Hand-over after the visit to a home-appliance brand that sells online.

They want a robot vacuum cleaner that also mops and finds its way with a laser scanner, for flats with hard floors, rugs and pets. Volume is 100,000 a year. It will sell at about 300 euros, so it must leave us at 90 or less.

**Use**
- Passes under furniture 110 mm off the floor and turns round between chair legs 360 mm apart. A soft side brush may reach further.
- At most 3.7 kg empty; people carry it upstairs.
- Drives at 0.25 m/s, crosses 16 mm door sills and stops at stairs.
- Holds 0.25 litres of dust and 0.2 litres of water. Fan suction is 6 kPa.
- Runs 4.5 hours in quiet mode at 17 W.

**Abuse**
- 150 N pressed down on the rear of the top, 60 N rearward on the scanner housing, 120 N rearward on the nose.
- Wet floors, hair, and drips on the top when the water is refilled.

**Must fit**
- Their 14.4 V, 5.2 Ah battery pack: 132 x 37 x 37 mm, 390 g.
- Their charging dock: 24 V, 1.5 A, two contacts 68 mm apart, 13 mm above the floor and about 60 mm behind the robot's nose.
- Household appliance safety, IEC 60335-1 and 60335-2-2.

**Returns**
Most of their returns are brushes jammed with hair, leaks, and parts knocked loose in the parcel. Owners must be able to clean the main brush and empty the dust without tools. The depot wants to change the battery with a screwdriver. The boxed robot must survive a 0.8 m drop.

**Our side**
We mould plastics and assemble appliances. Assembly is by hand with power screwdrivers, and every sliding core in a mould has to earn its cost.

**Design reasoning**

Positions are from the middle of the wheel axle, on the floor.

**What the sill and the stairs ask**

1. **Sill torque sets the wheel motors.** A 70 mm wheel meets a 16 mm edge 29.4 mm ahead of its axle (√(35² − 19²)). At 3.7 kg each wheel carries up to 18 N and needs 0.53 N·m. At 3.3 kg it needs 16.2 N × 29.4 mm = 0.48 N·m. A full tank brings that to about 0.52, so a 0.5 N·m peak would fall short. I design for 3.3 kg and a 0.72 N·m peak.

2. **Stairs set the front sensors.** Two of the four drop sensors sit 19 mm ahead of the caster roller's contact. Stopping from 0.29 m/s in that distance takes 2.2 m/s², before any reaction time.

**Fitting everything into a circle**

3. **Round body.** A square-fronted body 360 mm wide swings its corners at a 255 mm radius (√(180² + 180²)) and cannot turn between the chair legs. A round one can. I draw it at 325 mm.

4. **Air runs straight back.** The roller sweeps into a throat just behind the axle, the bin stands on that throat, and the filter is in its rear wall. The fan follows and blows out of the left flank. A bin at the rear edge would push the fan forward, where battery and main board lie. The turret stands 40 mm ahead of centre, so the bin can lift straight out.

5. **Battery forward, water rearward.** The pack lies 71 mm ahead of the axle: 0.39 kg × 71 mm = 28 kg·mm. A full tank, 0.27 kg about 95 mm behind, gives 26. With a full tank the caster still goes light and the cloth carries some weight. I accept that, since the cloth needs pressure.

**Wheels that stay on the floor**

6. **Sprung arms.** A fixed axle loses grip when the nose climbs. Each wheel swings on a 3 mm pin 60 mm ahead of its axle and drops 25 mm. The spring, estimated at 13.5 N on a 44.5 mm lever, gives 10 N at the tyre. That is below the wheel's share of the weight, so the arm normally rests on its upper stop and ride height stays constant.

7. **Brushed motor and three moulded gear stages.** The price rules out brushless wheel drives. 12:48, 12:48 and 12:45 make 60:1, so 4,800 rpm becomes 80 rpm, or 0.29 m/s. Two equal stages would need a 93-tooth output gear, 74 mm across at module 0.8 and larger than the tyre.
   - Motor: 16 mN·m stalled × 60 × 75% = 0.72 N·m; 3.3 mN·m rated gives 0.15. One that stalls at 11.6 would give just the 0.52 that a full tank asks at a sill.
   - Current: about 0.8 A for each stalled wheel. With 1.8 A for the roller, 0.4 for the side brush, 0.6 for the electronics and 2.8 for the fan that would make 7.2 A, too much for the 6.3 A fuse and the battery plug's 6 A. So the controller halves the fan's power when an encoder shows a wheel slowing, which leaves 5.8 A. A jammed roller with the wheels still at speed, 0.35 A each, makes 6.3 A, so the controller must halve the fan's power then too; that isn't in the model yet.
   - Last mesh: 0.72 N·m / 18 mm = 40 N on a 5 mm face, about 36 MPa at the tooth root. Damp nylon, the weaker of the two, yields at about 45. Heat and fatigue lower that; by how much has yet to be worked out. Acetal runs on nylon.
   - Bearing: 16 N at the tyre puts about 27 N on the 688 ball bearing, a small fraction of what it can carry.

8. **The caster is its own ramp.** Its acetal bowl has a 43° leading face, so a sill lifts the nose instead of stopping it.

**Hair and the main brush**

9. **Floating roller.** A fixed roller would dig into rugs. The module trails from stubs 57 mm ahead of the roller, rises 5 mm and sinks 2.5 mm. A silicone bellows joins it to the bin.

10. **Belt drive.** Motor and roller are 38 mm apart; gears would need idlers. A 10:36 toothed belt gives 1,390 rpm. The rated 0.05 N·m takes 7.3 W from a 15 W motor. The belt case carries the warm motor, so it is glass-filled nylon.

11. **No tools.** The guard is held by four hooks. Pull down its rear edge and it lets go; the roller then tilts 11° and slides off its square drive.

**Dust, suction and water**

12. **Fan.** A 50 mm impeller at 35,000 rpm has a tip speed of 92 m/s; 0.6 × 1.2 × 92² gives 6 kPa.

13. **Bin.** The inside is about 0.34 l, less filter, finger wells and lid rim: 0.29 l. A silicone flap closes the inlet when the fan stops.

14. **Tank under the rear.** About 250 cm² × 11 mm gives 0.27 l. A pump meters the water, which a gravity drip would not; a check valve stops it when the pump does. The tank slides out rearward with the robot upright.

**Knocks**

15. **Bumper.** It slides and swings on one pin at the nose, and two microswitches tell left from right. Its keys stop it at 4 mm. Three chassis pads lie no more than about 0.1 mm further back; if they take the full 120 N, they see about 0.9 MPa.

16. **Turret.** Three posts, each about 3 x 4.4 mm, share 60 N. Over 9.7 mm of free height that is about 15 MPa, modest for PC-ABS.

**Side brush and scanner.** A bought gearmotor turns the brush at 150 rpm; 0.03 N·m at 72 mm reach is 0.4 N at the tips. The scanner is bought complete with motor and belt, and turns at 330 rpm.

**Making it**

- Housings: mostly moulded ABS, about 2 to 3 mm thick; gearcases and turret cap are PC-ABS. Chassis, bottom cover, wheel hoods and air ducts are flame-retardant grade. Drafts run from about 0.5°, with 3.5° at most openings where mould halves shut on each other.
- Bumper: pulled forward, so its long window needs no slide. The foot is a separate strip.
- Sliding cores: still needed in places, as for the bumper's screw holes, the top shell's vents, the bin's filter and the tank's port. Whether each earns its cost is still open.
- Gears, pulleys, roller plugs and caster: moulded acetal or nylon, cheaper than cut parts at this volume.
- Tyres, roller blades and brush arms: TPE moulded onto their carriers.
- Bellows, inlet flap, filler plug and port seal: pressed silicone. Flat seals: die-cut foam.
- Charging contacts: stamped brass, nickel plated. Caster stem: headed steel.
- Bought: motors, fan, pump, scanner, bearings, belt, filter, sensors, switches, screws.

**Cables and hoses**

Each unit's lead plugs in at the main board's edge. Rear leads run between bin bay and right wheel hood. Wheel and roller leads have slack for their movement. Two silicone tubes, 2 mm bore, serve the pump.

**Assembly**

1. Fit the caster, wheel modules, hoods and springs to the chassis.
2. Add sensors, brush motor, pump, contacts, bellows, fan and ducts.
3. Fit main board, scanner and turret cap.
4. From below: roller module, battery, bottom cover with six screws, then roller and guard.
5. Screw on the top shell; hang the bumper and screw on its lower strip.
6. Add side brush, tank, cloth, bin and magnet-held top cover.

For a new battery, the depot takes off tank, side brush and bottom cover.

**Check against the brief**

The model that follows doesn't yet have the changes named here and in point 7. The one for running time waits for the brand's answer.

| Target | Verdict |
|---|---|
| 110 mm high, 360 mm gap | Met: 97 mm, 325 mm |
| 3.7 kg | Met: 3.3 kg |
| 0.25 m/s | Met at 14.4 V: 0.29 m/s. Missed at rated load and 12 V: at most 0.29 × 12 / 14.4 = 0.24 m/s. The motors need a faster winding, and the sill torque and the currents new sums. To be tested on a nearly empty pack |
| 16 mm sill | To be tested. The torque suffices: each wheel needs 0.48 N·m empty and about 0.52 with a full tank, of a stalled peak of 0.72, or 0.72 × 12 / 14.4 = 0.6 on a pack run down to 12 V. The peak rests on an assumed 75% gear efficiency. The lugs must also bite, and a narrow sill rubs the underside, which is 13 mm up and lower at the roller and mop. One under about 25 mm wide also catches the mop's upright front edge as the wheels drop off it: that edge and the tank's front above it need a ramp, not yet drawn |
| Stairs | To be tested |
| Dust, water | Met: 0.29 l, 0.27 l |
| 6 kPa | To be tested; calculated at the fan, less at the floor |
| 4.5 h at 17 W | Missed: 14.4 V × 5.2 Ah / 17 W = 4.4 h, before any reserve. Question to the brand: may quiet mode draw 15 W, which gives 4.5 h on nine tenths of the charge but weaker suction, or can their pack hold more in the same size? |
| 150, 60 and 120 N | To be tested through the whole load path |
| Pack and dock | Met for size and place: bay 134 x 39 x 38 mm; contacts 68 mm apart, 13 up, 61.5 behind the nose. Charging to be tested |
| Brush and dust without tools, battery by screwdriver | Met |
| 0.8 m drop | To be tested. Only magnets hold the top cover, so the carton's upper tray, of moulded pulp, presses on it and leaves the turret free |
| Hair, leaks, wet floors and drips | To be tested |
| IEC 60335 | To be tested |
| 90 euros | Not costed: parts, moulds and labour must be priced before release. Brushed motors, moulded gears and the forward-pulled bumper serve it |

Other weak spots: there is no gasket round the buttons, so both boards are to be varnished against drips. Their sockets and switches have to stay bare, where drips can still reach them: the button panel needs a seal, which the model lacks. Apart from the scanner, no sensor looks sideways at walls.

design.py (build123d, millimetres) builds the pieces and their assembly, and ends with product, the parts list, where each made piece names the folder of its shop programs. Its other words: bodies: what moves as one, the first standing still; joins: how the copies of a body hold; joints: a tree, each at 0 in the pose drawn; after: joints that move first; holds_by: the pair that keeps a setting, or hand, or load; loose: taken away before the rest moves; stops: copies that meet at the end of a range; couples: gears, screws, belts and cables; followers: pushed along until they touch; rolls: how it runs on the floor; springs: their two ends; cables: drawn only; order: each copy with the way it comes from, and how far; show: about six seconds of the product at work; comes_out: pulls right out; along: threaded on before the wire is fixed; bends: pressed aside as the other moves; limbs: a latch, tab or flap that bends as part of its piece; yearly: how many are made in a year; spec: the ratings, loads, sizes and flows of such a product; turn: leaves its place by turning; drives: what moves each axis; tools: tool points with their payload. Part 1 of 4:

FILE: design.py
"""Round robot vacuum cleaner and mop with a laser scanner. It faces -Y, its left is +X; bearings count from ahead toward the left."""

from functools import cache
from math import acos, atan2, cos, degrees, hypot, radians, sin, sqrt, tan

from build123d import *


STOUT = 3.0  # the large flat mouldings
WALL = 2.0
THIN = 1.8
DRAFT = 1.0
RIB_DRAFT = 0.6
SEAT_DRAFT = 0.55
SHUT_DRAFT = 3.5  # edges of openings where the mould's halves meet
COVE, RIB_COVE = 1.0, 0.6  # inside corners between walls, and at the roots of ribs and bosses
SIDES = (1, -1)  # left, right
BIG = {"d": 2.9, "pilot": 2.3, "clear": 3.2, "boss": 6.0, "head": 5.5, "high": 2.4}  # tapping screws ISO 7049
SMALL = {"d": 2.2, "pilot": 1.75, "clear": 2.5, "boss": 4.6, "head": 4.2, "high": 1.8}

# Levels
FLOOR = 13.0  # underside of the bottom cover
PLATE = 24.0  # underside of the chassis
PLATE_TOP = PLATE + STOUT
SEAM = 29.0  # chassis to top shell
DECK = 72.4  # underside of the deck
DECK_TOP = 75.2
TOP = 79.0
HEIGHT = 97.0

# Top cover, turret and buttons
COVER_FRONT_R, COVER_REAR_R, COVER_STEP_Y, COVER_T = 138.5, 150.0, 10.5, 3.3
COVER_GATE = (12, 55)  # a pip for the sprue, over a finger well of the bin
GRIP_W, SCOOP_Y, SCOOP_FLOOR = 30.0, 146.0, 64.0  # the cover's tongue lies in the rear rim, over a finger scoop
TURRET = (0, -40)
TURRET_HOLE_R, DISH_R, DISH_FLOOR = 38.4, 84.0, (46.0, 76.8)
CAP_R, CAP_BAND, CAP_RING_TOP, CAP_FOOT, POST_W = 35.7, 88.5, 78.8, 70.0, 4.4
BUTTON_Y, BUTTON_L, BUTTON_W, KEY_PITCH = -109.0, 42.0, 17.0, 21.0
MAGNET_D, MAGNET_H, MAGNET_SEAT = 6.0, 3.0, 74.0
MAGNETS = [(s * x, y) for s in SIDES for x, y in ((98, -86), (104, 84))]

# Rear shell
SHELL_R, SHELL_LEAN, SHELL_WALL, SHELL_FRONT = 160.5, 0.045, 2.7, 10.5
VENT_FROM, VENT_TO, VENT_Z, VENT_PITCH, VENT_H, VENTS = 103.5, 128.0, 44.8, 6.6, 3.0, 4

# Bumper
BUMPER_R, BUMPER_LEAN, BUMPER_WALL, BUMPER_END = 161.6, 0.05, 2.8, 6.0
BUMPER_FOOT, BUMPER_SEAM, FLANGE_R = 22.0, 26.4, 144.0
WINDOW_ARC, PANEL_ARC, WINDOW_TOP, STRIP_TOP, STRIP_FOOT, SILL = 76.0, 81.0, 64.5, 42.0, 35.0, 39.5
OVERALL_R, RECESS = 162.5, 0.4
BUMP, BUMP_WIRE = 4.0, 0.4  # travel and spring wire
BUMPER_SCREW_R, BUMPER_SCREW_BEARINGS = 156.6, (-70, -36, -8, 8, 36, 70)
KEY_X, KEY_Y, KEY_W, KEY_L = 149.5, -8.0, 3.0, 12.0  # stop keys, free sideways
BUMP_PIN, BUMP_PIN_D = (0, -153.3), 3.4  # the bumper slides and swings on this pin: a hit on a flank moves that end 4 back and 2 in
SWING = round(degrees(BUMP / 2 / KEY_X), 2)
BUMP_SPRING_X, BUMP_SPRING_Z, BUMP_SPRING_D, BUMP_SPRING_SEAT, BUMP_SPRING_L = 59.0, 33.0, 6.0, -126.0, 18.0
BUMP_SWITCH, BUMP_SWITCH_Z = (72.0, -121.0), PLATE_TOP + WALL

# Wheel modules, as (y, z)
TRACK, WHEEL_D, WHEEL_W, RIM_D = 231.0, 70.0, 17.0, 60.0
AXLE = (0.0, WHEEL_D / 2)
ARM_PIVOT, DROP, ARM_PIN_X, ARM_PIN_L = (-60.0, 22.5), 24.0, 82.0, 28.0
WHEEL_MOTOR = (-50.0, 45.0)
STAGES = ((0.5, 12, 48), (0.6, 12, 48), (0.8, 12, 45))  # module, pinion, wheel
SHIFT = 0.3
CASE_IN, CASE_SPLIT, CASE_OUT = 87.0, 92.0, 105.0  # x of the lid's face, the joint and the motor face
LAYERS = ((99.6, 102.6), (95.1, 99.1), (89.6, 94.6))  # x of each stage's wheel
CASE_LUGS = ((23.6, 35.0), (-34.0, 16.6), (-65.9, 39.5))
HOOK, HOOK_W, HOOK_T, PEG_D = (-68.0, 67.0), 7.0, 4.0, 3.4
SPRING_X, SPRING_D, SPRING_WIRE, SPRING_PEG_Y = 99.8, 6.5, 0.8, 34.0
HOOD_X, HOOD_Y, HOOD_LOW, HOOD_HIGH, HOOD_WALL = (83.7, 128.5), (-74.8, 40.5), 63.5, 73.6, 2.2
HOOD_STEP = 103.6  # x of the wall beside the tyre, which has 2 of room all round
HOOD_GATE = (TRACK / 2, 0)
HOOD_SCREWS = ((130.9, 28.0), (110.0, -77.2), (88.0, -77.2))
SWITCH_L, SWITCH_W, SWITCH_H, SWITCH_PEGS = 12.8, 6.5, 5.8, 6.5  # subminiature microswitch
LEVER_PIVOT, LEVER_L, LEVER_RISE = (-5.6, -3.45), 12.7, 19.0  # it trips 2.2 from free and may be pressed 3.9

CASTER, TRAIL, CASTER_R, CASTER_WHEEL_D, CASTER_WHEEL_W = (0, -119.5), 6.0, 20.5, 22.0, 16.0
CUP_R, CUP_ROOF, SOCKET_TOP, STEM_D = 22.2, 31.0, 42.0, 4.0

# Roller module, as (y, z)
ROLLER, ROLLER_D, TUNNEL_R = (-12.0, 20.0), 40.0, 21.5
ROLLER_MOTOR, FLOAT_PIVOT, STUB_D = (-32.0, 52.4), (-69.0, 21.5), 4.8
FLOAT, SINK = 5.0, 2.5  # degrees: the roller rises 5 and sinks 2.5 from a level floor
TUNNEL_X, TUNNEL_FOOT, LEDGE = (-76.0, 70.0), 8.0, FLOOR + STOUT
THROAT_W, THROAT_Y, THROAT_TOP = 60.0, (7.0, 22.0), 38.0
PULLEYS, BELT_PITCH, BELT_W, BELT_X = (10, 36), 2.0, 5.0, 73.6  # 2GT belt
TUNNEL_SCREWS = ((-37.4, 19.2), (13.4, 19.2))
GUARD_Z, GUARD_Y, GUARD_HOOK_X = 5.0, (-39.4, 15.4), 50.0
RAMP_TIP, RAMP = (-48.4, FLOOR + 0.6), 30.0  # the guard's ramp begins inside the bottom cover
SHELF, SHELF_X = 48.5, (-64.0, 27.0)

# Bin, fan and ducts
BIN_X, BIN_Y, BIN_STEP_Y, BIN_STEP, BIN_TOP, BIN_T = 72.0, (3.6, 80.0), 28.0, 53.0, 72.0, 2.2
BIN_HINGE, BIN_MIDDLE, LID_OPEN = (-75.4, 69.6), 42.0, 110.0  # the hinge as (x, z); y of hinge and latch
BIN_GATE = (0, 52)
COVER_OFF = 210.0  # the lifted cover is clear of the open lid
BIN_CATCH, INLET_COLLAR, FLAP_T, FLAP_LIFT = 61.0, 57.7, 0.6, 45.0
FILTER_W, FILTER_Z, FILTER_T = 104.0, (37.0, 68.0), 11.0
FAN, FAN_R, FAN_Z, SNOUT_Y, SNOUT_END = (0, 122.0), 30.5, (35.0, 54.0), (96.0, 114.0), 42.0
FILTER_FACE, FILTER_RIM, FILTER_LAP = BIN_Y[1] - 0.3, (1.5, 0.8), 2.0  # its rim, wide and thick; how far the gasket laps its frame
DUCT_MOUTH, DUCT_FLOOR, DUCT_TOP = 81.8, 56.5, 70.2
EXHAUST_TOP, EXHAUST_WALL = 69.6, 2.4

# Tank and mop
TANK_R, TANK_FRONT, TANK_REAR, TANK_Z, TANK_WALL = 160.0, 42.5, 153.0, (8.2, 21.8), 2.0
LATCH_R, LATCH_ROOT, LATCH_TIP = 159.0, 54.0, 99.0  # radius, y of the root, bearing of the tip
LATCH_HOOK, LATCH_BITE, LATCH_PRESS = (153.2, 31.0), 1.5, 4.5  # corner of the hook, its engagement, and the degrees that free it
MOP_R, MOP_WALL, CLOTH_T, TAPE_T = 147.0, 2.6, 3.0, 0.8
MOP_SCREWS = [(s * x, y) for s in SIDES for x, y in ((112, 70), (36, 130))]
TONGUE_SILL = TANK_Z[1] - 0.15
NOZZLE_TOP, COLLAR = 34.0, 1.2  # the collar stops each nozzle upward, its tube downward
TONGUE_X, TONGUE_W, TONGUE_TIP, HANGER_HALF = 60.0, 20.0, 35.0, 8.3  # the tank slides in from the rear, and hangs on two tongues and a stirrup
INLET, NOZZLE, FILLER = (-100.0, 49.0), (-46.0, 98.0), (80.0, 105.0)  # suction, outlet
PORT_Y, PORT_Z, VALVE_Y = 55.6, 16.0, 69.5

# Side brush
BRUSH, BRUSH_TURN, BRUSH_REACH, HUB_D = (-100.0, -92.0), 65.0, 72.0, 22.0
BRUSH_MOTOR, BRUSH_SCREWS = (-92.0, -101.0), ((-113.0, -83.0), (-80.0, -112.0))

# On the chassis
PACK_L, PACK_W, PACK_Y = 132.0, 37.0, -71.0
PACK_Z, PACK_PAD, PAD_FOAM = FLOOR + THIN, (-60, 30, -80, -70, 2), 2.0
BAY_ROOF, ROOF_T = PACK_Z + PACK_W + 1.4, 2.6
BOSS_TOP = 34.0
PILLAR_TOP = 62.0
PILLARS = [(s * x, y) for s in SIDES for x, y in ((76, -85), (142, 20), (86, 54), (48, 134))]
COVER_SCREWS = [(s * x, y) for s in SIDES for x, y in ((66, -101), (134, 9), (79.5, 33))]
BOARD_Z, BOARD_T = 58.6, 1.6
BOARD_SCREWS = [(s * x, y) for s in SIDES for x, y in ((33, -117), (58, -85))]
KEY_BOARD_Z, KEY_BOARD_SCREWS = 65.0, [(s * 26, BUTTON_Y) for s in SIDES]
MAIN_SWITCH, SWITCH_THROW = (22.0, -94.0), 2.0  # on the button board, under the top cover
LIDAR_PLATE, LIDAR_MOTOR, LIDAR_BELT_Z = 63.5, (-48.0, -32.0), 67.7
LIDAR_SCREWS = [(s * x, y) for s in SIDES for x, y in ((30, -70), (27, -7.5))]
EYE_SCREWS, EYE_Z = [(s * 11, -137.0) for s in SIDES], 42.0
DROP_SENSORS = ((35.0, -132.5, 15), (-35.0, -132.5, 165), (134.8, -16.0, 90), (-134.8, -16.0, 90))  # x, y, way of the ear; the front pair leads the caster by 19
DROP_EAR = 15.0
PAD, PAD_W, PAD_L, PAD_T, PAD_EAR, PAD_BOSS = (34.0, -101.0), 15.0, 20.0, 0.5, 13.0, 21.3
PAD_LEAD, PAD_LEG = (48.5, -109.5), PLATE - 0.2  # the leg props the pad's free edge on the chassis
PUMP, PUMP_Z, PUMP_EAR = (-85.0, 102.0), 50.0, 12.0
SPEAKER, SPEAKER_TURN, SPEAKER_EAR = (-127.0, 63.0), 65.0, 22.0
REED, REED_SCREW, BIN_MAGNET = (-78.6, 62.0), (-78.6, 70.0), (-64.5, 62.0)
COVER_PEGS = [(s * 74, -108) for s in SIDES]
RIB_TOP, REAR_WALL_TOP = 42.0, 66.0
RIBS = [((s * a, b), (s * c, d)) for s in SIDES for a, b, c, d in ((14, -91, 14, -101), (33, -91, 33, -114), (57, -91, 57, -108), (74, 54, 83, 54), (50, 137, 52, 145), (36, 123, 45, 132), (79.5, -85, 81.4, -52))]
RIBS += [((78, -88), (100, -104)), ((80, -100), (93, -110)), ((-88, 57), (-108, 68)), ((-60, 118), (-79, 133)), ((-51, 131), (-72, 112))]


# Sketches and features that the pieces share


def bearing_at(r, bearing):
    return (r * sin(radians(bearing)), -r * cos(radians(bearing)))


def step(point, length, way):
    return (point[0] + length * cos(radians(way)), point[1] + length * sin(radians(way)))


def heading(a, b):
    return degrees(atan2(b[1] - a[1], b[0] - a[0]))


def swung(point, pivot, angle):
    return step(pivot, hypot(point[0] - pivot[0], point[1] - pivot[1]), heading(pivot, point) + angle)


def between(a, ra, b, rb, hand):
    """The point ra from a and rb from b, on that hand of the line from a to b."""
    d = hypot(b[0] - a[0], b[1] - a[1])
    return step(a, ra, heading(a, b) + hand * degrees(acos((ra**2 + d**2 - rb**2) / (2 * ra * d))))


def drafted(height, draft=RIB_DRAFT):
    """How far a wall of that height leans."""
    return height * tan(radians(draft))


def bumper_r(z):
    return BUMPER_R - BUMPER_LEAN * (z - BUMPER_SEAM)


def shell_r(z):
    return SHELL_R - SHELL_LEAN * (z - SEAM)


def outline(*points):
    """A closed sketch. (x, y) is a corner, (x, y, r) a rounded one, and (x, y, "arc") lies on an arc between its neighbours."""
    with BuildSketch() as sketch:
        with BuildLine():
            for before, here, after in zip(points[-1:] + points[:-1], points, points[1:] + points[:1]):
                if here[2:] == ("arc",):
                    ThreePointArc(before[:2], here[:2], after[:2])
                elif after[2:] != ("arc",):
                    Line(here[:2], after[:2])
        make_face()
        for x, y, *r in points:
            if r and r != ["arc"]:
                fillet(sketch.vertices().sort_by_distance((x, y, 0))[0], r[0])
    face = sketch.face()
    return face if face.normal_at().Z > 0 else -face


def rect(x0, x1, y0, y1, r=0):
    x0, x1, y0, y1 = *sorted((x0, x1)), *sorted((y0, y1))
    return outline(*[(x, y, r) if r else (x, y) for x, y in ((x0, y0), (x1, y0), (x1, y1), (x0, y1))])


def hull(*circles):
    """The outline round circles ((x, y), r) that are listed anticlockwise."""
    ways = [heading(a, b) - degrees(acos((ra - rb) / hypot(b[0] - a[0], b[1] - a[1]))) for (a, ra), (b, rb) in zip(circles, circles[1:] + circles[:1])]
    points = []
    for (centre, r), come, go in zip(circles, ways[-1:] + ways[:-1], ways):
        points += [step(centre, r, come), (*step(centre, r, come + (go - come) % 360 / 2), "arc"), step(centre, r, go)]
    return outline(*points)


def oblong(length, width, y=0):
    return hull(((-(length - width) / 2, y), width / 2), (((length - width) / 2, y), width / 2))


def sector(r0, r1, first, last):
    """A strip of a ring between two bearings."""
    middle = (first + last) / 2
    return outline(bearing_at(r0, first), bearing_at(r1, first), (*bearing_at(r1, middle), "arc"), bearing_at(r1, last), bearing_at(r0, last), (*bearing_at(r0, middle), "arc"))


def rib(a, b, thick):
    way = heading(a, b)
    return outline(step(a, thick / 2, way + 90), step(a, thick / 2, way - 90), step(b, thick / 2, way - 90), step(b, thick / 2, way + 90))


def disc(d):
    return Face(Wire.make_circle(d / 2))


def flared(lump, way, r):
    """A lump that stands on z = 0, with a fillet round its root."""
    base = Solid.extrude(disc(1000), (0, 0, -way))
    whole = base.fuse(lump).solids()[0]
    floor = whole.faces().filter_by(Plane.XY).filter_by_position(Axis.Z, -0.01, 0.01)[0]
    return whole.fillet(r, floor.inner_wires().edges()).cut(base).solids()[0]


def slab(sketch, z0, z1, draft=0, mode=Mode.ADD, at=(Location(),), root=0, end=0):
    """Extrudes a sketch from level z0 to z1, narrowing by the draft, once at each place. root and end are the radii of fillets at z0 and z1."""
    way = 1 if z1 > z0 else -1
    lump = extrude(sketch, abs(z1 - z0), (0, 0, way), mode=Mode.PRIVATE).solids()[0]
    if draft:
        lump = lump.draft(lump.faces().sort_by(Axis.Z)[1:-1], Plane.XY, way * draft)
    if end:
        lump = lump.fillet(end, lump.faces().sort_by(Axis.Z)[::way][-1].edges())
    if root:
        lump = flared(lump, way, root)
    add([place * Pos(0, 0, z0) * lump for place in at], mode=mode)


def posts(points, d, z0, z1, draft=0, mode=Mode.ADD, at=Location()):
    """Round bosses or cored holes, d across at level z0 and narrowing toward z1."""
    with Locations(*[at * Pos(*p, z0) * Rot(0 if z1 > z0 else 180, 0, 0) for p in points]):
        h, base = abs(z1 - z0), (Align.CENTER, Align.CENTER, Align.MIN)
        if draft:
            Cone(d / 2, d / 2 - h * tan(radians(draft)), h, align=base, mode=mode)
        else:
            Cylinder(d / 2, h, align=base, mode=mode)


def holes(points, d, z0, z1, draft=0, at=Location()):
    posts(points, d, z0, z1, draft, Mode.SUBTRACT, at)


def pilots(points, screw, z0, z1, at=Location()):
    """Cored holes for tapping screws, from the mouth at z0."""
    holes(points, screw["pilot"], z0, z1, RIB_DRAFT, at)


def bosses(points, screw, z0, z1, depth, root=0):
    """Screw bosses that stand from z0 to z1, with a cored pilot hole and its lead-in."""
    way = 1 if z1 > z0 else -1
    slab(disc(screw["boss"] + 2 * abs(z1 - z0) * tan(radians(RIB_DRAFT))), z0, z1, RIB_DRAFT, at=spots(points), root=root)
    pilots(points, screw, z1, z1 - way * depth)
    holes(points, screw["pilot"] + 0.6, z1, z1 - way * 0.3, 45)


def cove_section(corner, ways, r):
    """Fills the inside corner (y, z) between a level face and a drafted wall; ways point out of it along y and z."""
    (y, z), (dy, dz), leg = corner, ways, r + 0.2
    top = y - dy * drafted(leg)
    return outline((y + dy * leg, z), (y, z, r), (top, z + dz * leg), (y - dy, z + dz * leg), (y - dy, z - dz), (y + dy * leg, z - dz))


def cove_along_x(corner, ways, r, x0, x1):
    slab(cove_section(corner, ways, r), x0, x1, at=[ALONG_X])


def turned(section, centre=(0, 0), arc=None, mode=Mode.ADD):
    """Revolves a section (r, z) about an upright axis: all round, or between two bearings."""
    first, last = arc or (0, 360)
    revolve(Pos(*centre) * Rot(0, 0, first - 90) * (Plane.XZ * section), Axis((*centre, 0), (0, 0, 1)), last - first, mode=mode)


def cove_round(corner, ways, r, *bearings):
    """A fillet at the corner (r, z) of a round wall, between two bearings."""
    turned(cove_section((corner[0] - ways[0] * 0.03, corner[1]), ways, r), arc=sorted(bearings))


def spots(points, turn=0):
    return [Pos(*p[:2]) * Rot(0, 0, p[2] if len(p) > 2 else turn) for p in points]


O = [(0, 0)]
CUT = Mode.SUBTRACT
ALONG_X = Plane.YZ.location  # a sketch in (y, z), with its levels along +X
AHEAD = Plane.XZ.location  # a sketch in (x, z), with its levels along -Y

# The skin


def cover_plan(inset):
    """Outline of the top cover: narrow inside the bumper, wide behind it."""
    front, rear, y = COVER_FRONT_R - inset, COVER_REAR_R - inset, COVER_STEP_Y + inset
    a, b = sqrt(front**2 - y**2), sqrt(rear**2 - y**2)
    return outline((-a, y, 4 + inset), (0, -front, "arc"), (a, y, 4 + inset), (b, y, 2.6 - inset), (0, rear, "arc"), (-b, y, 2.6 - inset))


def dish(drop):
    """Section of the dish round the turret, lowered by drop."""
    r, z = DISH_FLOOR
    return [(TURRET_HOLE_R + 1.2, TOP - 0.5 - drop), (r, z - drop), ((r + DISH_R) / 2, z + 0.65 - drop, "arc"), (DISH_R, TOP - drop)]


def make_top_cover():
    with BuildPart() as tongue:
        turned(outline((COVER_REAR_R - 2, DECK_TOP), (shell_r(DECK_TOP) - 0.6, DECK_TOP), (155.8, 77.5, "arc"), (152.8, TOP - 0.6), (COVER_REAR_R - 2, TOP - 0.6)), arc=(170, 190))
        slab(rect(-GRIP_W / 2, GRIP_W / 2, 140, 170), DECK_TOP, TOP, DRAFT, Mode.INTERSECT)
    with BuildPart() as cover:
        loft([Pos(0, 0, DECK_TOP) * cover_plan(0), Pos(0, 0, TOP - 0.7) * cover_plan(0.07), Pos(0, 0, TOP - 0.2) * cover_plan(0.3), Pos(0, 0, TOP) * cover_plan(0.8)], ruled=True)
        slab(cover_plan(2.4), DECK_TOP, TOP - COVER_T, mode=CUT)
        add(tongue.part)
        turned(outline((0, TOP - 2.7), *dish(2.2), (DISH_R, TOP - 1), (0, TOP - 1)), TURRET)
        turned(outline((0, TOP - 0.5), *dish(0), (DISH_R, TOP + 1), (0, TOP + 1)), TURRET, mode=CUT)
        holes([TURRET], 2 * TURRET_HOLE_R, DECK, TOP)
        slab(oblong(BUTTON_L + 1, BUTTON_W + 1, BUTTON_Y), DECK, TOP + 1, mode=CUT)
        posts(MAGNETS, MAGNET_D + 2.6, TOP - COVER_T, MAGNET_SEAT, DRAFT)
        holes(MAGNETS, MAGNET_D + 0.06, MAGNET_SEAT, MAGNET_SEAT + MAGNET_H)
        posts([COVER_GATE], 2.6, TOP - COVER_T, MAGNET_SEAT, DRAFT)
    return cover.part


def shell_room(wall):
    """The room behind the rear skirt, wall under its outer face."""
    with BuildPart() as room:
        turned(outline((0, PLATE), (shell_r(PLATE) - wall, PLATE), (shell_r(DECK) - wall, DECK), (0, DECK)))
    return room.part


BIN_NOTCHES = ((-80.2, 19.5), (78.6, 10))  # reach in x and half the width of the room for the bin's hinge and latch


def make_top_shell():
    rim, under, groove = TOP - 0.6, TOP - 0.6 - WALL, COVER_REAR_R + 0.6
    rear = rect(-170, 170, SHELL_FRONT, 170)
    with BuildPart() as skirt:
        turned(outline((groove, SEAM), (SHELL_R, SEAM), (shell_r(rim), rim, 5.5), (groove + 0.1, rim, 0.6), (groove + 0.05, DECK_TOP, 0.5), (groove - 1, DECK_TOP), (groove - 1, DECK), (groove, DECK)))
        slab(rear, rim, SEAM, RIB_DRAFT, Mode.INTERSECT)
        with BuildPart(mode=CUT):
            turned(outline((0, SEAM), (SHELL_R - SHELL_WALL, SEAM), (shell_r(under) - SHELL_WALL, under, 2.4), (groove + 1.9, under), (groove + 1.7, DECK), (0, DECK)))
            slab(rect(-170, 170, SHELL_FRONT + WALL + 0.3, 170), SEAM, rim, RIB_DRAFT, Mode.INTERSECT)
        slab(rect(1.4 - groove, groove - 1.4, 0, 20), SEAM, DECK, RIB_DRAFT, CUT)
    x0, (y0, y1) = bearing_at(SHELL_R, VENT_TO)[0], [bearing_at(shell_r(55), b)[1] for b in (VENT_FROM, VENT_TO)]
    with BuildPart() as relief:  # clears the bumper's flange, also when a high hit tips it
        turned(outline((141, DECK_TOP), (groove + 1, DECK + 1.3), (groove + 1, TOP), (141, TOP)), arc=(-100, 100))
        slab(rect(-170, 170, SHELL_FRONT, 170), DECK, TOP, mode=CUT)
    with BuildPart() as scoop:
        slab(rect(-GRIP_W / 2 - 2.8, GRIP_W / 2 + 2.8, SCOOP_Y - 2.3, 175, 6), rim, SCOOP_FLOOR - 2.3, DRAFT)
        turned(outline((0, SEAM), (SHELL_R - WALL, SEAM), (shell_r(under) - WALL, under + 0.6, 3), (groove + 1, under + 0.6), (groove + 1, DECK + 0.5), (0, DECK + 0.5)), mode=Mode.INTERSECT)
    with BuildPart() as shell:
        posts(O, 2 * groove + 1.6, DECK, DECK_TOP)
        add(relief.part, mode=CUT)
        add([skirt.part, scoop.part])
        slab(rect(-GRIP_W / 2 - 0.5, GRIP_W / 2 + 0.5, SCOOP_Y, 175, 4), TOP, SCOOP_FLOOR, DRAFT, CUT)
        # Vents, each with a tapered lead-in
        with BuildPart(mode=Mode.PRIVATE) as vents:
            rows = [Pos(0, 0, VENT_Z + k * VENT_PITCH) * ALONG_X for k in range(VENTS)]
            slab(rect(y0, y1, -VENT_H / 2 - 0.4, VENT_H / 2 + 0.4, 1.2), SHELL_R + 2, x0 - 8, 0.8, at=rows)
            for k in range(VENTS):
                z = VENT_Z + k * VENT_PITCH
                lead = outline((y0 - 11, z - 0.5), (y0 + 2, z - 1.5), (y0 + 2, z + 1.5), (y0 - 11, z + 0.5))
                floor = sqrt(shell_r(z) ** 2 - (y0 - 11) ** 2)
                with BuildPart():
                    slab(lead, floor - 4, SHELL_R + 2, at=[ALONG_X])
                    slab(outline((floor + 0.3, y0 - 12), (floor - 3.3, y0 + 3), (170, y0 + 3), (170, y0 - 12)), z - 2, z + 2, mode=Mode.INTERSECT)
        add([vents.part, vents.part.mirror(Plane.YZ)], mode=CUT)
        # Deck under the top cover
        holes([TURRET], 2 * TURRET_HOLE_R, DECK, DECK_TOP)
        holes([TURRET], 2 * DISH_R - 22, DECK_TOP, DECK + WALL, 60)
        holes(LIDAR_SCREWS, 10, DECK, DECK_TOP)
        for s in SIDES:  # inner walls behind the bumper
            slab(sector(148.2, 151.2, s * 12, s * 56), DECK, BUMP_SPRING_Z + 5, RIB_DRAFT)
            slab(sector(148.2, 151.2, s * 82, s * 94.6), DECK, SEAM, RIB_DRAFT)
            for first, last in ((12.2, 55.8), (82.2, 94.4)):
                cove_round((148.2, DECK), (-1, -1), RIB_COVE, s * first, s * last)
        slab(rect(-BIN_X - 0.6, BIN_X + 0.6, BIN_Y[0] - 0.6, BIN_Y[1] + 0.6, 5), DECK, DECK_TOP, mode=CUT)
        slab(oblong(BUTTON_L + 0.4, BUTTON_W + 0.4, BUTTON_Y), DECK, DECK_TOP, mode=CUT)
        slab(disc(10.4), DECK, PILLAR_TOP, DRAFT, at=spots(PILLARS), root=RIB_COVE)
        holes(PILLARS, 7, DECK_TOP, PILLAR_TOP + WALL, DRAFT)
        holes(PILLARS, BIG["clear"], PILLAR_TOP, DECK)
        slab(disc(10.4), DECK, MAGNET_SEAT - MAGNET_H - 1.4, DRAFT, at=spots(MAGNETS), root=RIB_COVE)
        holes(MAGNETS, MAGNET_D + 3, DECK_TOP, MAGNET_SEAT)
        holes(MAGNETS, MAGNET_D + 0.06, MAGNET_SEAT, MAGNET_SEAT - MAGNET_H)
        bosses(KEY_BOARD_SCREWS, SMALL, DECK, KEY_BOARD_Z + BOARD_T, 6)
        slab(rect(-8, 8, -0.7, 0.7), DECK, DUCT_TOP - 0.45, at=spots([FAN]))  # these ribs hold the two ducts down
        slab(rect(-8, 8, -0.7, 0.7), DECK, EXHAUST_TOP, at=spots([(60, 105), (128, 56)]))
        slab(rect(-4, 4, -0.7, 0.7), DECK, HOOD_LOW + SWITCH_H + 0.2, at=spots(both([LIFT_SWITCH])))  # and these keep the lift switches on their pegs
        posts(BOARD_SCREWS[::2], 4, DECK, BOARD_Z + BOARD_T + BIG["high"] + 0.1, DRAFT)  # these prop the deck on the main board's pillars, beside the keys
        for s in SIDES:  # room for the crowns of the wheel hoods
            slab(rect(s * (HOOD_STEP - 0.6), s * (HOOD_X[1] + 0.6), -23, 23, 3), DECK, HOOD_HIGH + 0.2, mode=CUT)
        holes(both([HOOD_GATE]), 9, HOOD_HIGH + 0.2, HOOD_HIGH + 0.6, 70)  # and for the vestiges of their gates
        slab(oblong(16, 10), DECK, DECK_TOP, mode=CUT, at=spots([MAIN_SWITCH]))
        for x, half in BIN_NOTCHES:
            slab(rect(0, x, BIN_MIDDLE - half, BIN_MIDDLE + half, 2), DECK, DECK_TOP, mode=CUT)
    return shell.part


def make_turret_cap():
    ears = [(x - TURRET[0], y - TURRET[1]) for x, y in LIDAR_SCREWS]
    with BuildPart() as cap:
        turned(outline((0, HEIGHT), (2, HEIGHT), (18, HEIGHT - 0.45, "arc"), (CAP_R - 0.3, HEIGHT - 1.8, 1), (CAP_R, CAP_BAND), (CAP_R - THIN, CAP_BAND),
                       (CAP_R - 2.1, HEIGHT - 3.5, COVE), (17, HEIGHT - 2.25, "arc"), (2, HEIGHT - THIN), (0, HEIGHT - THIN)))
        # The ring lies just outside the band, so that the windows need no slides
        turned(outline((CAP_R + 0.2, CAP_RING_TOP), (CAP_R + 1.6, CAP_RING_TOP, 0.4), (CAP_R + 2, CAP_FOOT), (CAP_R + 0.4, CAP_FOOT)))
        post = outline((CAP_R - 3.3, HEIGHT - 3), (CAP_R - 1, HEIGHT - 3), (CAP_R - 1, CAP_BAND), (CAP_R, CAP_BAND), (CAP_R + 0.2, CAP_RING_TOP), (CAP_R + 0.8, CAP_RING_TOP - 0.5), (CAP_R + 0.8, 75), (CAP_R - 2.9, 75))
        with BuildPart(mode=Mode.PRIVATE) as one:
            turned(post, arc=(-10, 10))
            slab(rect(-POST_W / 2 - 0.2, POST_W / 2 + 0.2, -40, -30), HEIGHT - 3, 75, DRAFT, Mode.INTERSECT)
        with PolarLocations(0, 3):
            add(one.part)
        for ear in ears:
            r = hypot(*ear)
            slab(outline((CAP_R + 1, -3.5), (r, -3.5), (r + 3.5, 0, "arc"), (r, 3.5), (CAP_R + 1, 3.5)), CAP_FOOT, CAP_FOOT + 1.6, at=[Rot(0, 0, heading((0, 0), ear))])
        holes(ears, BIG["clear"], CAP_FOOT, CAP_FOOT + 1.6)
    return cap.part


KEY_H, KEY_ROOT, KEY_HINGE, KEY_TILT, KEY_STOP = 3.1, 4.5, 5.0, 5.5, 17.0  # tact switch 6 x 6; where each key bends, how far, and its stop


def make_button_panel():
    keys, top = [(s * KEY_PITCH / 2, 0) for s in SIDES], TOP - 0.2
    with BuildPart() as panel:
        slab(oblong(BUTTON_L, BUTTON_W), DECK, top, DRAFT)
        fillet(panel.faces().sort_by(Axis.Z)[-1].edges(), 1.2)
        slab(oblong(BUTTON_L + 3, BUTTON_W + 3), DECK - 1.2, DECK)
        slab(oblong(BUTTON_L - 3, BUTTON_W - 3), DECK - 1.2, top - 1.5, DRAFT, CUT)
        slab(rect(-KEY_HINGE / 2, KEY_HINGE / 2, -12, 12), DECK - 1.2, top - 1.2, DRAFT, CUT, spots([(s * KEY_ROOT, 0) for s in SIDES]))  # only the skin joins each key to the middle
        posts(keys, 2.4, top - 1.5, KEY_BOARD_Z + BOARD_T + KEY_H + 0.1, DRAFT)
        posts(both([(KEY_STOP, 0)]), 2.4, top - 1.5, KEY_BOARD_Z + BOARD_T + 1.25, DRAFT)
        posts([(0, s * 4.6) for s in SIDES], 2.4, top - 1.5, KEY_BOARD_Z + BOARD_T, DRAFT)
    return panel.part


def bumper_body():
    """What the bumper's outer face encloses."""
    with BuildPart() as body:
        turned(outline((0, BUMPER_SEAM), (BUMPER_R - 0.3, BUMPER_SEAM), (bumper_r(BUMPER_SEAM + 0.3), BUMPER_SEAM + 0.3), (bumper_r(76.1), 76.1, 1.2), (FLANGE_R, 78.3), (0, 78.3)), arc=(-100, 100))
    return body.part


BUMPER_SCREWS = [bearing_at(BUMPER_SCREW_R, b) for b in BUMPER_SCREW_BEARINGS]
GATE_Z, GATE_D = 36.4, 2.0
PUSHER_Y = BUMP_SWITCH[1] - SWITCH_W / 2 - 4.5
WINDOW_END = 37.9  # the opening ends so far ahead of the centre
REBATE_X, REBATE_Z, REBATE_L = 150.3, (49.5, 61.5), 3.5  # a tab behind each end of the window


def window_ends():
    """The two ends of the window's opening, which widen forward. Their inner side follows the edge of the wall."""
    rear, front = WINDOW_END, 58
    lean = drafted(front - rear, SHUT_DRAFT)
    edge = [(sqrt((bumper_r(z) - BUMPER_WALL) ** 2 - rear**2) - 0.5, z) for z in (SILL - 1, WINDOW_TOP + 1)]
    with BuildPart() as ends:
        for s in SIDES:
            with BuildPart():
                slab(rect(s * 145, s * 170, SILL - 0.5, WINDOW_TOP + 0.5), front, rear, RIB_DRAFT, at=[AHEAD])
                section = outline(*[(s * x, z) for x, z in edge], (s * 180, edge[1][1]), (s * 180, edge[0][1]))
                add(AHEAD * Pos(0, 0, rear) * Solid.extrude(section, (-s * lean, 0, front - rear)), mode=Mode.INTERSECT)
    return ends.part


def make_bumper():
    inner = lambda z: bumper_r(z) - BUMPER_WALL
    seat, ride = BUMP_SPRING_SEAT - BUMP_SPRING_L, PLATE_TOP + 0.3
    with BuildPart() as fittings:  # inside
        for x, y in BUMPER_SCREWS:
            slab(rect(x - 2.4, x + 2.4, PLATE, BUMPER_SEAM + 7.6), 16 - y, -y - 2.2, RIB_DRAFT, at=[AHEAD])
        for s in SIDES:
            posts([(s * BUMP_SPRING_X, BUMP_SPRING_Z)], BUMP_SPRING_D + 1.2, 152, -seat, DRAFT, at=AHEAD)
            posts([(s * BUMP_SPRING_X, BUMP_SPRING_Z)], BUMP_SPRING_D - 2 * BUMP_WIRE + 0.08, -seat, -seat - 2, at=AHEAD)  # grips the spring's end coils
            posts([(s * BUMP_SPRING_X, BUMP_SPRING_Z)], BUMP_SPRING_D - 2 * BUMP_WIRE + 0.08, -seat - 2, -seat - 4, 20, at=AHEAD)
            posts([(s * (BUMP_SWITCH[0] + 4), BUMP_SWITCH_Z + SWITCH_H / 2)], 3.8, 144, -PUSHER_Y, DRAFT, at=AHEAD)
            slab(rect(s * 143.8, s * 165, ride - 0.3, ride + 2.3), 72, 28, RIB_DRAFT, at=[AHEAD])  # these ledges ride on the chassis
            slab(rect(s * 14, s * 20.4, ride - 0.1, ride + 2.1), 162, 144.6, RIB_DRAFT, at=[AHEAD])
        add(bumper_body(), mode=Mode.INTERSECT)
    with BuildPart() as rebates:  # the window's ends bear on these when it is pushed in
        for s in SIDES:
            for reach in (REBATE_L, -WALL):
                slab(rect(s * REBATE_X, s * BUMPER_R, *REBATE_Z), WINDOW_END, WINDOW_END + reach, DRAFT, at=[AHEAD])
        turned(outline((0, SILL), (inner(SILL) + 0.25, SILL), (inner(TOP) + 0.25, TOP), (0, TOP)), mode=Mode.INTERSECT)
    with BuildPart() as bumper:
        add(bumper_body())
        turned(outline((0, PLATE), (inner(PLATE), PLATE), (inner(74.4), 74.4, 1), (FLANGE_R, 76.3), (FLANGE_R, TOP), (0, TOP)), mode=CUT)
        slab(rect(-170, 170, BUMPER_END, 170), PLATE, TOP, mode=CUT)
        slab(outline((140, BUMPER_END), (140, BUMPER_END - 4), (FLANGE_R, BUMPER_END - 4), (FLANGE_R + 1.2, BUMPER_END - 1.2, "arc"), (FLANGE_R + 4, BUMPER_END)), 70, TOP, mode=CUT, at=[Location(), Pos(0, 0, 149) * Rot(0, 180, 0)])
        turned(outline((150, SILL - 1), (165, SILL + 0.5), (165, WINDOW_TOP - 0.5), (150, WINDOW_TOP + 1)), arc=(0.5 - WINDOW_ARC, WINDOW_ARC - 0.5), mode=CUT)
        add(window_ends(), mode=CUT)
        # The window's panel runs on past the black, and ends with round corners
        with BuildPart(mode=CUT):
            slab(rect(-180, bearing_at(BUMPER_R, PANEL_ARC)[1], STRIP_FOOT, WINDOW_TOP + 0.6, 5), -170, 170, at=[ALONG_X])
            turned(outline((0, PLATE), (bumper_r(PLATE) - RECESS, PLATE), (bumper_r(TOP) - RECESS, TOP), (0, TOP)), mode=CUT)
        posts([(0, GATE_Z)], GATE_D, BUMPER_R - WALL, BUMPER_R, at=AHEAD)  # the gate's pip, which centres the rub strip
        add([fittings.part, rebates.part])
        pilots(BUMPER_SCREWS, SMALL, BUMPER_SEAM, BUMPER_SEAM + 6)
    return bumper.part


def make_window():
    """A channel whose two lips snap in behind the bumper's lintel and the rub strip."""
    top, foot = WINDOW_TOP - 0.05, STRIP_TOP
    a, b = bumper_r(top) - BUMPER_WALL, bumper_r(foot) - BUMPER_WALL
    section = outline((bumper_r(foot), foot), (bumper_r(top), top), (a - 0.1, top + 0.28), (a - 0.2, top + 1), (a - 1.3, top + 0.1), (a - 1.3, top - 0.9), (a + 0.4, top - 1.1),
                      (b + 0.4, foot + 1.1), (b - 2.3, foot + 0.85), (b - 2.3, foot - 0.1), (b - 1.35, foot - 0.7), (b - 1.25, foot - 0.15))
    with BuildPart() as window:
        turned(section, arc=(0.05 - WINDOW_ARC, WINDOW_ARC - 0.05))
    return window.part


def make_rub_strip():
    """Soft strip that straddles the sill; the window keeps it down."""
    out, sill = bumper_r(SILL), SILL + 0.1
    section = outline((bumper_r(STRIP_FOOT) - RECESS, STRIP_FOOT), (bumper_r(STRIP_FOOT), STRIP_FOOT), (OVERALL_R, STRIP_FOOT + 0.3), (OVERALL_R - 0.3, STRIP_TOP - 0.6), (out + 0.3, STRIP_TOP), (out - BUMPER_WALL - 1.2, STRIP_TOP),
                      (out - BUMPER_WALL - 1.1, 37), (out - BUMPER_WALL + 0.3, 37), (out - BUMPER_WALL + 0.2, sill - 0.22), (out - RECESS - 0.15, sill))
    with BuildPart() as strip:
        turned(section, arc=(0.05 - WINDOW_ARC, WINDOW_ARC - 0.05))
        slab(rect(-GATE_D / 2 - 0.3, GATE_D / 2 + 0.3, -BUMPER_R - 0.1, WALL - BUMPER_R), STRIP_FOOT, GATE_Z + GATE_D / 2 + 0.2, DRAFT, CUT)
    return strip.part


def make_lower_strip():
    lip = PLATE - 0.3
    with BuildPart() as strip:
        turned(outline((140, BUMPER_FOOT), (BUMPER_R - 0.6, BUMPER_FOOT), (BUMPER_R + 0.15, BUMPER_FOOT + 0.8), (BUMPER_R, BUMPER_SEAM - 0.3), (BUMPER_R - 0.3, BUMPER_SEAM),
                       (BUMPER_R - WALL, BUMPER_SEAM), (BUMPER_R - WALL - 0.1, lip), (140, lip)), arc=(-100, 100))
        holes([(0, -2.2)], 2 * 146.4, BUMPER_FOOT, lip)
        slab(rect(-170, 170, BUMPER_END, 170), BUMPER_FOOT, SEAM, mode=CUT)
        posts(BUMPER_SCREWS, 6.8, lip, BUMPER_SEAM, DRAFT)
        holes(BUMPER_SCREWS, SMALL["head"] + 0.4, BUMPER_FOOT, BUMPER_SEAM - WALL)
        holes(BUMPER_SCREWS, SMALL["clear"], PLATE, BUMPER_SEAM)
        slab(rect(-KEY_W / 2, KEY_W / 2, -KEY_L / 2, KEY_L / 2, 1), lip, BUMPER_SEAM, at=spots([(s * KEY_X, KEY_Y) for s in SIDES]))
        posts([BUMP_PIN], BUMP_PIN_D, lip, BUMPER_SEAM)
    return strip.part



PIN_LOOPS, LOOP_R = [(s * x, ARM_PIVOT[0]) for s in SIDES for x in (CASE_IN - 1.5, CASE_OUT + 1.5)], 3.6
CHASSIS_FOOT, CHASSIS_GATE = ARM_PIVOT[1] - LOOP_R, (0, 33)
STUB_SEATS = [(TUNNEL_X[1] + 4.1, FLOAT_PIVOT[0]), (TUNNEL_X[0] - 4.1, FLOAT_PIVOT[0])]
PAD_SCREWS = [(s * (PAD[0] + PAD_EAR), PAD[1]) for s in SIDES]
EARS = {"drop": [step((x, y), DROP_EAR, way) for x, y, way in DROP_SENSORS], "speaker": [step(SPEAKER, s * SPEAKER_EAR, SPEAKER_TURN) for s in SIDES],
        "pump": [(PUMP[0], PUMP[1] + s * PUMP_EAR) for s in SIDES]}
SWITCH_HOLES = [(s * SWITCH_PEGS / 2, 1.5) for s in SIDES]
BUMP_SWITCH_HOLES = [(BUMP_SWITCH[0] + dx, BUMP_SWITCH[1] + dy) for dx, dy in SWITCH_HOLES]
BAY_X, BAY_Y = PACK_L / 2 + 1.1, (PACK_Y - PACK_W / 2 - 1, PACK_Y + PACK_W / 2 + 1)
BIN_WALL = (BIN_X - 0.1, BIN_STEP_Y - 0.2, BIN_Y[1] - 0.2)  # inside of the bin bay at its floor
DUCT_HALF = FILTER_W / 2 + 3.2


def both(points):
    return [(s * x, y) for s in SIDES for x, y in points]


def throat(grow):
    return rect(-THROAT_W / 2 - grow, THROAT_W / 2 + grow, THROAT_Y[0] - grow, THROAT_Y[1] + grow, 3 + grow)


def exhaust_corners(inset):
    r, y0, y1, front = 153.2 - inset, SNOUT_Y[0] - 6 + inset, SNOUT_Y[1] + 6 - inset, 43 + inset
    x = SNOUT_END - 6 - inset
    return [(x, y0), (82 + inset * 0.55, y0), (112 + inset * 0.55, front), (sqrt(r**2 - front**2), front), (*bearing_at(r, 122), "arc"), (sqrt(r**2 - y1**2), y1), (x, y1)]


def latch_arc(side, first, last):
    return tuple(sorted((side * first, side * last)))


def pin_slot():
    """The seat of a wheel arm's pin, open upward through the plate."""
    z, r = ARM_PIVOT[1], 1.55
    with BuildPart() as slot:
        slab(outline((-r, z), (0, z - r, "arc"), (r, z), (r + 0.05, PLATE_TOP), (-r - 0.05, PLATE_TOP)), -1.3, 1.3, at=[ALONG_X])
    return slot.part


ROOM_HALF, ROOM_Y = BIN_X + 5, (BAY_Y[1] + 1.5, BIN_WALL[1] - 1.6)  # the room under the shelf, at the plate


def under_shelf():
    """The room between the two bays. Its open sides lean, and the walls' edges with them."""
    (x0, x1), (y0, y1), spread = SHELF_X, ROOM_Y, drafted(SHELF - PLATE, SHUT_DRAFT) + 0.1
    plan = outline((x0 - spread, y0 - 3), (x1 + spread, y0 - 3), (x1 + spread, -22), (ROOM_HALF, -22), (ROOM_HALF, y1 + 3), (-ROOM_HALF, y1 + 3), (-ROOM_HALF, -22), (x0 - spread, -22))
    with BuildPart() as room:
        slab(plan, PLATE, SHELF, SHUT_DRAFT)
        slab(rect(-90, 90, y0, y1), PLATE, SHELF, RIB_DRAFT, Mode.INTERSECT)
    return room.part

def make_chassis():
    front, roof = SHELL_FRONT + 0.5, BAY_ROOF + ROOF_T
    a, b = sqrt(SHELL_R**2 - front**2), sqrt(153**2 - (front - BUMP) ** 2)
    bx, by0, by1 = BIN_WALL
    foot = lambda r: [(r, PLATE_TOP, RIB_COVE), (r - 1, PLATE_TOP), (r - 1, PLATE)]
    with BuildPart() as rim:
        lip = SHELL_R - SHELL_WALL - 0.3
        for s in SIDES:
            turned(outline(*foot(lip - 1.3), (SHELL_R - 1, PLATE), (SHELL_R - 1, SEAM), (lip, SEAM), (lip - 0.1, SEAM + 2), (lip - 1.2, SEAM + 2)), arc=latch_arc(s, 104, 130))
        turned(outline(*foot(SHELL_R - WALL + 0.05), (SHELL_R + 0.2, PLATE), (SHELL_R, SEAM), (SHELL_R - WALL + 0.1, SEAM)), arc=(90, 270))
        slab(rect(-170, 170, front, 170), PLATE, SEAM + 2, RIB_DRAFT, Mode.INTERSECT)
    with BuildPart() as bay:
        slab(rect(-bx - 3.3, bx + 3.3, BIN_Y[0] - 3.4, by1 + 2.6, 7), PLATE_TOP, DECK, RIB_DRAFT, root=COVE)
        slab(rect(-ROOM_HALF, ROOM_HALF, by0 - 6, by0 + 2), PLATE, SHELF, SHUT_DRAFT)
        (x0, x1), y0, y1 = SHELF_X, BAY_Y[1] + 0.5, ROLLER[0] - 3  # a shelf over the roller ties the two bays together
        slab(outline((x0, y0), (x1, y0), (x1, y1, 4), (-x0, y1, 4), (-x0, 10), (x0, 10)), SHELF, SHELF + WALL)
        cove_along_x((BIN_Y[0] - 3.4 + drafted(SHELF + WALL - PLATE_TOP), SHELF + WALL), (-1, 1), COVE, x0, -x0)
        slab(rect(-bx - 0.5, bx + 0.5, by0 + 0.4, by1 + 0.5, 5), DECK, PLATE_TOP, RIB_DRAFT, CUT, end=COVE)
        slab(rect(-bx - 0.5, bx + 0.5, BIN_Y[0] - 0.5, 45, 5), DECK, SHELF + WALL, RIB_DRAFT, CUT, end=RIB_COVE)
        slab(throat(1.95), SHELF, SHELF + WALL, mode=CUT)  # grips the bellows
        slab(rect(-DUCT_HALF - 2.6, DUCT_HALF + 2.6, by1 - 1, by1 + 6), DECK, FILTER_Z[0] - 4.4, RIB_DRAFT, CUT)
        for x, half, foot in zip(*zip(*BIN_NOTCHES), (BIN_HINGE[1] - 6, BIN_CATCH - 5)):
            slab(rect(x * 0.8, x * 1.1, BIN_MIDDLE - half, BIN_MIDDLE + half), DECK, foot, DRAFT, CUT)
    with BuildPart() as chassis:
        slab(outline((-b, front), (0, BUMP - 153, "arc"), (b, front), (a - 0.5, front), (0, SHELL_R - 0.5, "arc"), (0.5 - a, front)), PLATE, PLATE_TOP)
        add(rim.part)
        slab(rect(b - 1, a - 1, front, front + WALL), PLATE_TOP, SEAM, at=[Location(), Pos(0, 2 * front + WALL) * Rot(0, 0, 180)])
        # Openings for the wheels, the roller module and its arms
        for s in SIDES:
            slab(outline((s * 86.4, -68), (s * 106, -68), (s * 106, -42), (s * 125.8, -42), (s * 125.8, 37.8), (s * 86.4, 37.8)), PLATE, PLATE_TOP, mode=CUT)
            slab(rect(s * 100, s * 138, -50, -33), PLATE_TOP, PLATE_TOP - 0.8, mode=CUT)
        add(bay.part)
        slab(rect(-80.4, 82.2, -20, ROOM_Y[1]), PLATE, SHELF, RIB_DRAFT, CUT)
        slab(rect(-0.9, 0.9, 0, 5), PLATE_TOP, PLATE_TOP + 18, RIB_DRAFT, at=spots(both([(DUCT_HALF + 0.8, DUCT_MOUTH + WALL)])))  # these back the fan duct, and these carry it
        slab(rect(-0.9, 0.9, -2.5, 1), PLATE_TOP, FILTER_Z[0] - 4.4, RIB_DRAFT, at=spots(both([(DUCT_HALF + 0.8, DUCT_MOUTH + WALL)])))
        slab(rect(-0.9, 0.9, BIN_Y[0] - 1.5, BIN_Y[0] + 0.05), SHELF + WALL, DECK, RIB_DRAFT, at=spots(both([(50, 0)])))  # keep the bin against its gasket
        for a, b in RIBS:
            slab(rib(a, b, THIN), PLATE_TOP, RIB_TOP, RIB_DRAFT, root=RIB_COVE)
        for s in SIDES:
            slab(sector(153.6, 156.4, s * 132, s * 172), PLATE_TOP, REAR_WALL_TOP, RIB_DRAFT)
            for r, way, first in ((156.4, 1, 132.5), (153.6, -1, 142 if s > 0 else 132.5)):  # on the left the exhaust duct stands at its foot
                cove_round((r, PLATE_TOP), (way, 1), RIB_COVE, s * first, s * 171.5)
        # Battery bay and caster cup
        slab(rect(-BAY_X - WALL, BAY_X + WALL, BAY_Y[0] - WALL, BAY_Y[1] + WALL + 0.1, 3), PLATE_TOP, roof, RIB_DRAFT, root=COVE)
        slab(rect(-BAY_X, BAY_X, *BAY_Y, 1.6), PLATE, BAY_ROOF, RIB_DRAFT, CUT, end=COVE)
        slab(outline((-79, -75), (-75, -75), (-75, -48), (69.3, -48), (69.3, -75), (73, -75), (73, -51), (82.2, -51), (82.2, 0), (-80.4, 0), (-80.4, -48), (-79, -48)), PLATE, PLATE_TOP + COVE, mode=CUT)
        add(under_shelf(), mode=CUT)
        cove_along_x((BAY_Y[1] + WALL + 0.1 - drafted(SHELF + WALL - PLATE_TOP), SHELF + WALL), (1, 1), COVE, *SHELF_X)
        cove_along_x((ROOM_Y[0] + drafted(SHELF - PLATE), SHELF), (1, -1), COVE, *SHELF_X)
        cove_along_x((ROOM_Y[1] - drafted(SHELF - PLATE), SHELF), (-1, -1), COVE, -bx - 2, bx + 2)
        slab(rect(35, 64, -81, -58, 4), BAY_ROOF, roof, mode=CUT)  # two fingers reach the battery's plug through here
        slab(disc(2 * (CUP_R + WALL)), PLATE_TOP, CUP_ROOF + WALL, DRAFT, at=spots([CASTER]), root=COVE)
        slab(disc(2 * CUP_R), PLATE, CUP_ROOF, DRAFT, CUT, spots([CASTER]), end=COVE)
        slab(disc(STEM_D + 4.4), CUP_ROOF + WALL, SOCKET_TOP, DRAFT, at=spots([CASTER]), root=COVE)
        holes([CASTER], STEM_D + 0.2, CUP_ROOF, SOCKET_TOP)
        # Hollow pillars for the top shell and the board
        for points, top in ((PILLARS, PILLAR_TOP), (BOARD_SCREWS[::2], BOARD_Z)):
            slab(disc(9), PLATE_TOP, top - 9, DRAFT, at=spots(points), root=COVE)
            holes(points, 5.4, PLATE, top - 11, DRAFT)
            bosses(points, BIG, top - 9, top, 11.1)
        bosses(BOARD_SCREWS[1::2], SMALL, roof, BOARD_Z, 5.5)
        for points, base in ((LIDAR_SCREWS[::2], roof), (LIDAR_SCREWS[1::2], SHELF + WALL)):
            bosses(points, BIG, base, LIDAR_PLATE, max(8.8, LIDAR_PLATE - base), RIB_COVE)
        bosses(EYE_SCREWS, SMALL, CUP_ROOF + WALL, EYE_Z, 8.5)
        bosses([*EARS["drop"], *EARS["speaker"], *BRUSH_SCREWS, REED_SCREW], SMALL, PLATE_TOP, BOSS_TOP, 8, RIB_COVE)
        bosses(EARS["pump"], SMALL, PLATE_TOP, PUMP_Z - 9, 11.5, RIB_COVE)
        slab(disc(BIG["boss"] + 0.2), PLATE_TOP, BOSS_TOP, RIB_DRAFT, at=spots(COVER_SCREWS), root=RIB_COVE)
        pilots(COVER_SCREWS, BIG, PLATE, BOSS_TOP)
        holes(both(HOOD_SCREWS), SMALL["clear"], PLATE, PLATE_TOP)
        posts([p for p in exhaust_corners(EXHAUST_WALL + 1.7)[1:-1] if len(p) == 2], 3.2, PLATE_TOP, PLATE_TOP + 5, 3)
        holes(COVER_PEGS, 3.2, PLATE, PLATE_TOP)
        posts([CHASSIS_GATE], 5.2, PLATE, CHASSIS_FOOT, DRAFT)  # what is left of the sprue
        holes([BIN_GATE], 12, PLATE_TOP, PLATE_TOP - 0.6, 70)  # the vestige of the bin's gate lies in this dimple
        # Loops that hold the wheel arms' pins up against the plate, and forks for the roller module's stubs
        slab(rect(-1.3, 1.3, -LOOP_R, LOOP_R), PLATE, PLATE_TOP, at=spots(PIN_LOOPS))
        slab(rect(-1.3, 1.3, -LOOP_R, LOOP_R), PLATE, CHASSIS_FOOT, RIB_DRAFT, at=spots(PIN_LOOPS))
        add([place * pin_slot() for place in spots(PIN_LOOPS)], mode=CUT)
        with BuildPart(mode=Mode.PRIVATE) as fork:
            r, z = STUB_D / 2 + 0.1, FLOAT_PIVOT[1]
            slab(rect(-1.9, 1.9, -r - 2, r + 2), PLATE, z - 2.1, RIB_DRAFT)
            slab(outline((-r + 0.03, PLATE), (r - 0.03, PLATE), (r, z - 1.1), (r + 1, z - 2.1), (-r - 1, z - 2.1), (-r, z - 1.1)), -2, 2, mode=CUT, at=[ALONG_X])
        add([place * fork.part for place in spots(STUB_SEATS)])
        # Charging pads: a boss, a rib that squares the ear, and a slot that the lead's plug passes
        posts(PAD_SCREWS, SMALL["boss"] + 0.2, PLATE, PAD_BOSS + PAD_T)
        posts(PAD_SCREWS, SMALL["boss"] + 0.2, PLATE_TOP, SEAM + 1)
        pilots(PAD_SCREWS, SMALL, PAD_BOSS + PAD_T, SEAM + 1)
        slab(rect(-0.8, 0.8, -4, 8), PLATE, PAD_BOSS - 0.2, at=spots(both([(PAD[0] + PAD_EAR + 5, PAD[1])])))
        slab(rect(-4, 4, -3, 3, 1), PLATE, PLATE_TOP, mode=CUT, at=spots(both([PAD_LEAD])))
        # Drop sensors, side brush shaft, water connectors, fan seat
        slab(rect(-10.2, 10.2, -4.2, 4.2, 1), PLATE, PLATE_TOP, mode=CUT, at=spots(DROP_SENSORS))
        holes([BRUSH], 10.3, PLATE, PLATE_TOP)
        posts([INLET, NOZZLE], 8, PLATE_TOP, SEAM)
        holes([INLET, NOZZLE], 3.94, PLATE, SEAM)
        slab(rect(-3.4, 3.4, -3.4, 3.4, 0.5), PLATE, PLATE + COLLAR, mode=CUT, at=spots([INLET, NOZZLE]))
        slab(disc(53.4), PLATE_TOP, PLATE_TOP + 3, at=spots([FAN]), root=RIB_COVE)
        slab(disc(50.2), PLATE_TOP + 3, PLATE_TOP, mode=CUT, at=spots([FAN]), end=RIB_COVE)
        # Bumper: a fork for its pin, notches for its keys and end screws, spring seats, and a screw and a peg for each switch
        for s in SIDES:
            slab(rect(s * (KEY_X - KEY_W / 2 - 3), s * 160, KEY_Y - KEY_L / 2, KEY_Y + KEY_L / 2 + BUMP, 1), PLATE, PLATE_TOP, mode=CUT)
        holes(both([(BUMPER_SCREWS[-1][0] - 1.2, BUMPER_SCREWS[-1][1] + BUMP - 0.4)]), 8.6, PLATE, PLATE_TOP)
        for bearing in (-22, 0, 22):  # at the end of its travel the lower strip lands on these
            slab(sector(150, BUMPER_R - WALL - 0.12, bearing - 4, bearing + 4), PLATE, BUMPER_SEAM - 0.2, at=[Pos(0, BUMP)])
        r = BUMP_PIN_D / 2 + 0.2
        slab(rect(-r, r, -6, BUMP + r + 0.2, 1.5), PLATE, PLATE_TOP, mode=CUT, at=spots([BUMP_PIN]))
        seat = outline((-5.6, -6), (-4.4, -6), (-3.3, -1.5), (-3.3, 0), (3.3, 0), (3.3, -1.5), (4.4, -6), (5.6, -6), (5, WALL), (-5, WALL))
        slab(seat, PLATE_TOP, BUMP_SPRING_Z + 4, RIB_DRAFT, at=spots(both([(BUMP_SPRING_X, BUMP_SPRING_SEAT - 0.06)])))
        ledge = BUMP_SPRING_Z - BUMP_SPRING_D / 2 - 0.1
        slab(outline((-6, PLATE_TOP), (0.5, PLATE_TOP), (0.5, ledge), (-2, ledge), (-6, ledge - 2)), -0.8, 0.8, at=[p * ALONG_X for p in spots(both([(BUMP_SPRING_X, BUMP_SPRING_SEAT)]))])
        for point in BUMP_SWITCH_HOLES:
            posts(both([point]), SMALL["boss"], PLATE_TOP, BUMP_SWITCH_Z, DRAFT)
        holes(both(BUMP_SWITCH_HOLES[:1]), 1.6, PLATE, BUMP_SWITCH_Z)
        posts(both(BUMP_SWITCH_HOLES[1:]), 2, BUMP_SWITCH_Z, BUMP_SWITCH_Z + 3, DRAFT)
        # Catches for the tank's two latches, and a tongue in the rim for its stirrup
        x, y = LATCH_HOOK[0] - LATCH_BITE, LATCH_HOOK[1] + 0.2
        for s in SIDES:
            slab(outline((s * x, y), (s * (x + 3.3), y), (s * (x + 3.3), y + 4.5), (s * (x + 1.2), y + 4.5), (s * x, y + 2)), PLATE, TANK_Z[1] + 0.2)
            slab(rect(s * (HANGER_HALF - 2.6), s * (HANGER_HALF + 0.4), TANK_REAR - 0.2, 165), PLATE, PLATE_TOP, mode=CUT)
        slab(outline((TANK_REAR, PLATE_TOP), (SHELL_R - 2.5, PLATE_TOP), (SHELL_R + 1, PLATE_TOP - 1.6), (SHELL_R + 1, SEAM), (TANK_REAR, SEAM)), -HANGER_HALF - 0.4, HANGER_HALF + 0.4, mode=CUT, at=[ALONG_X])
    return chassis.part
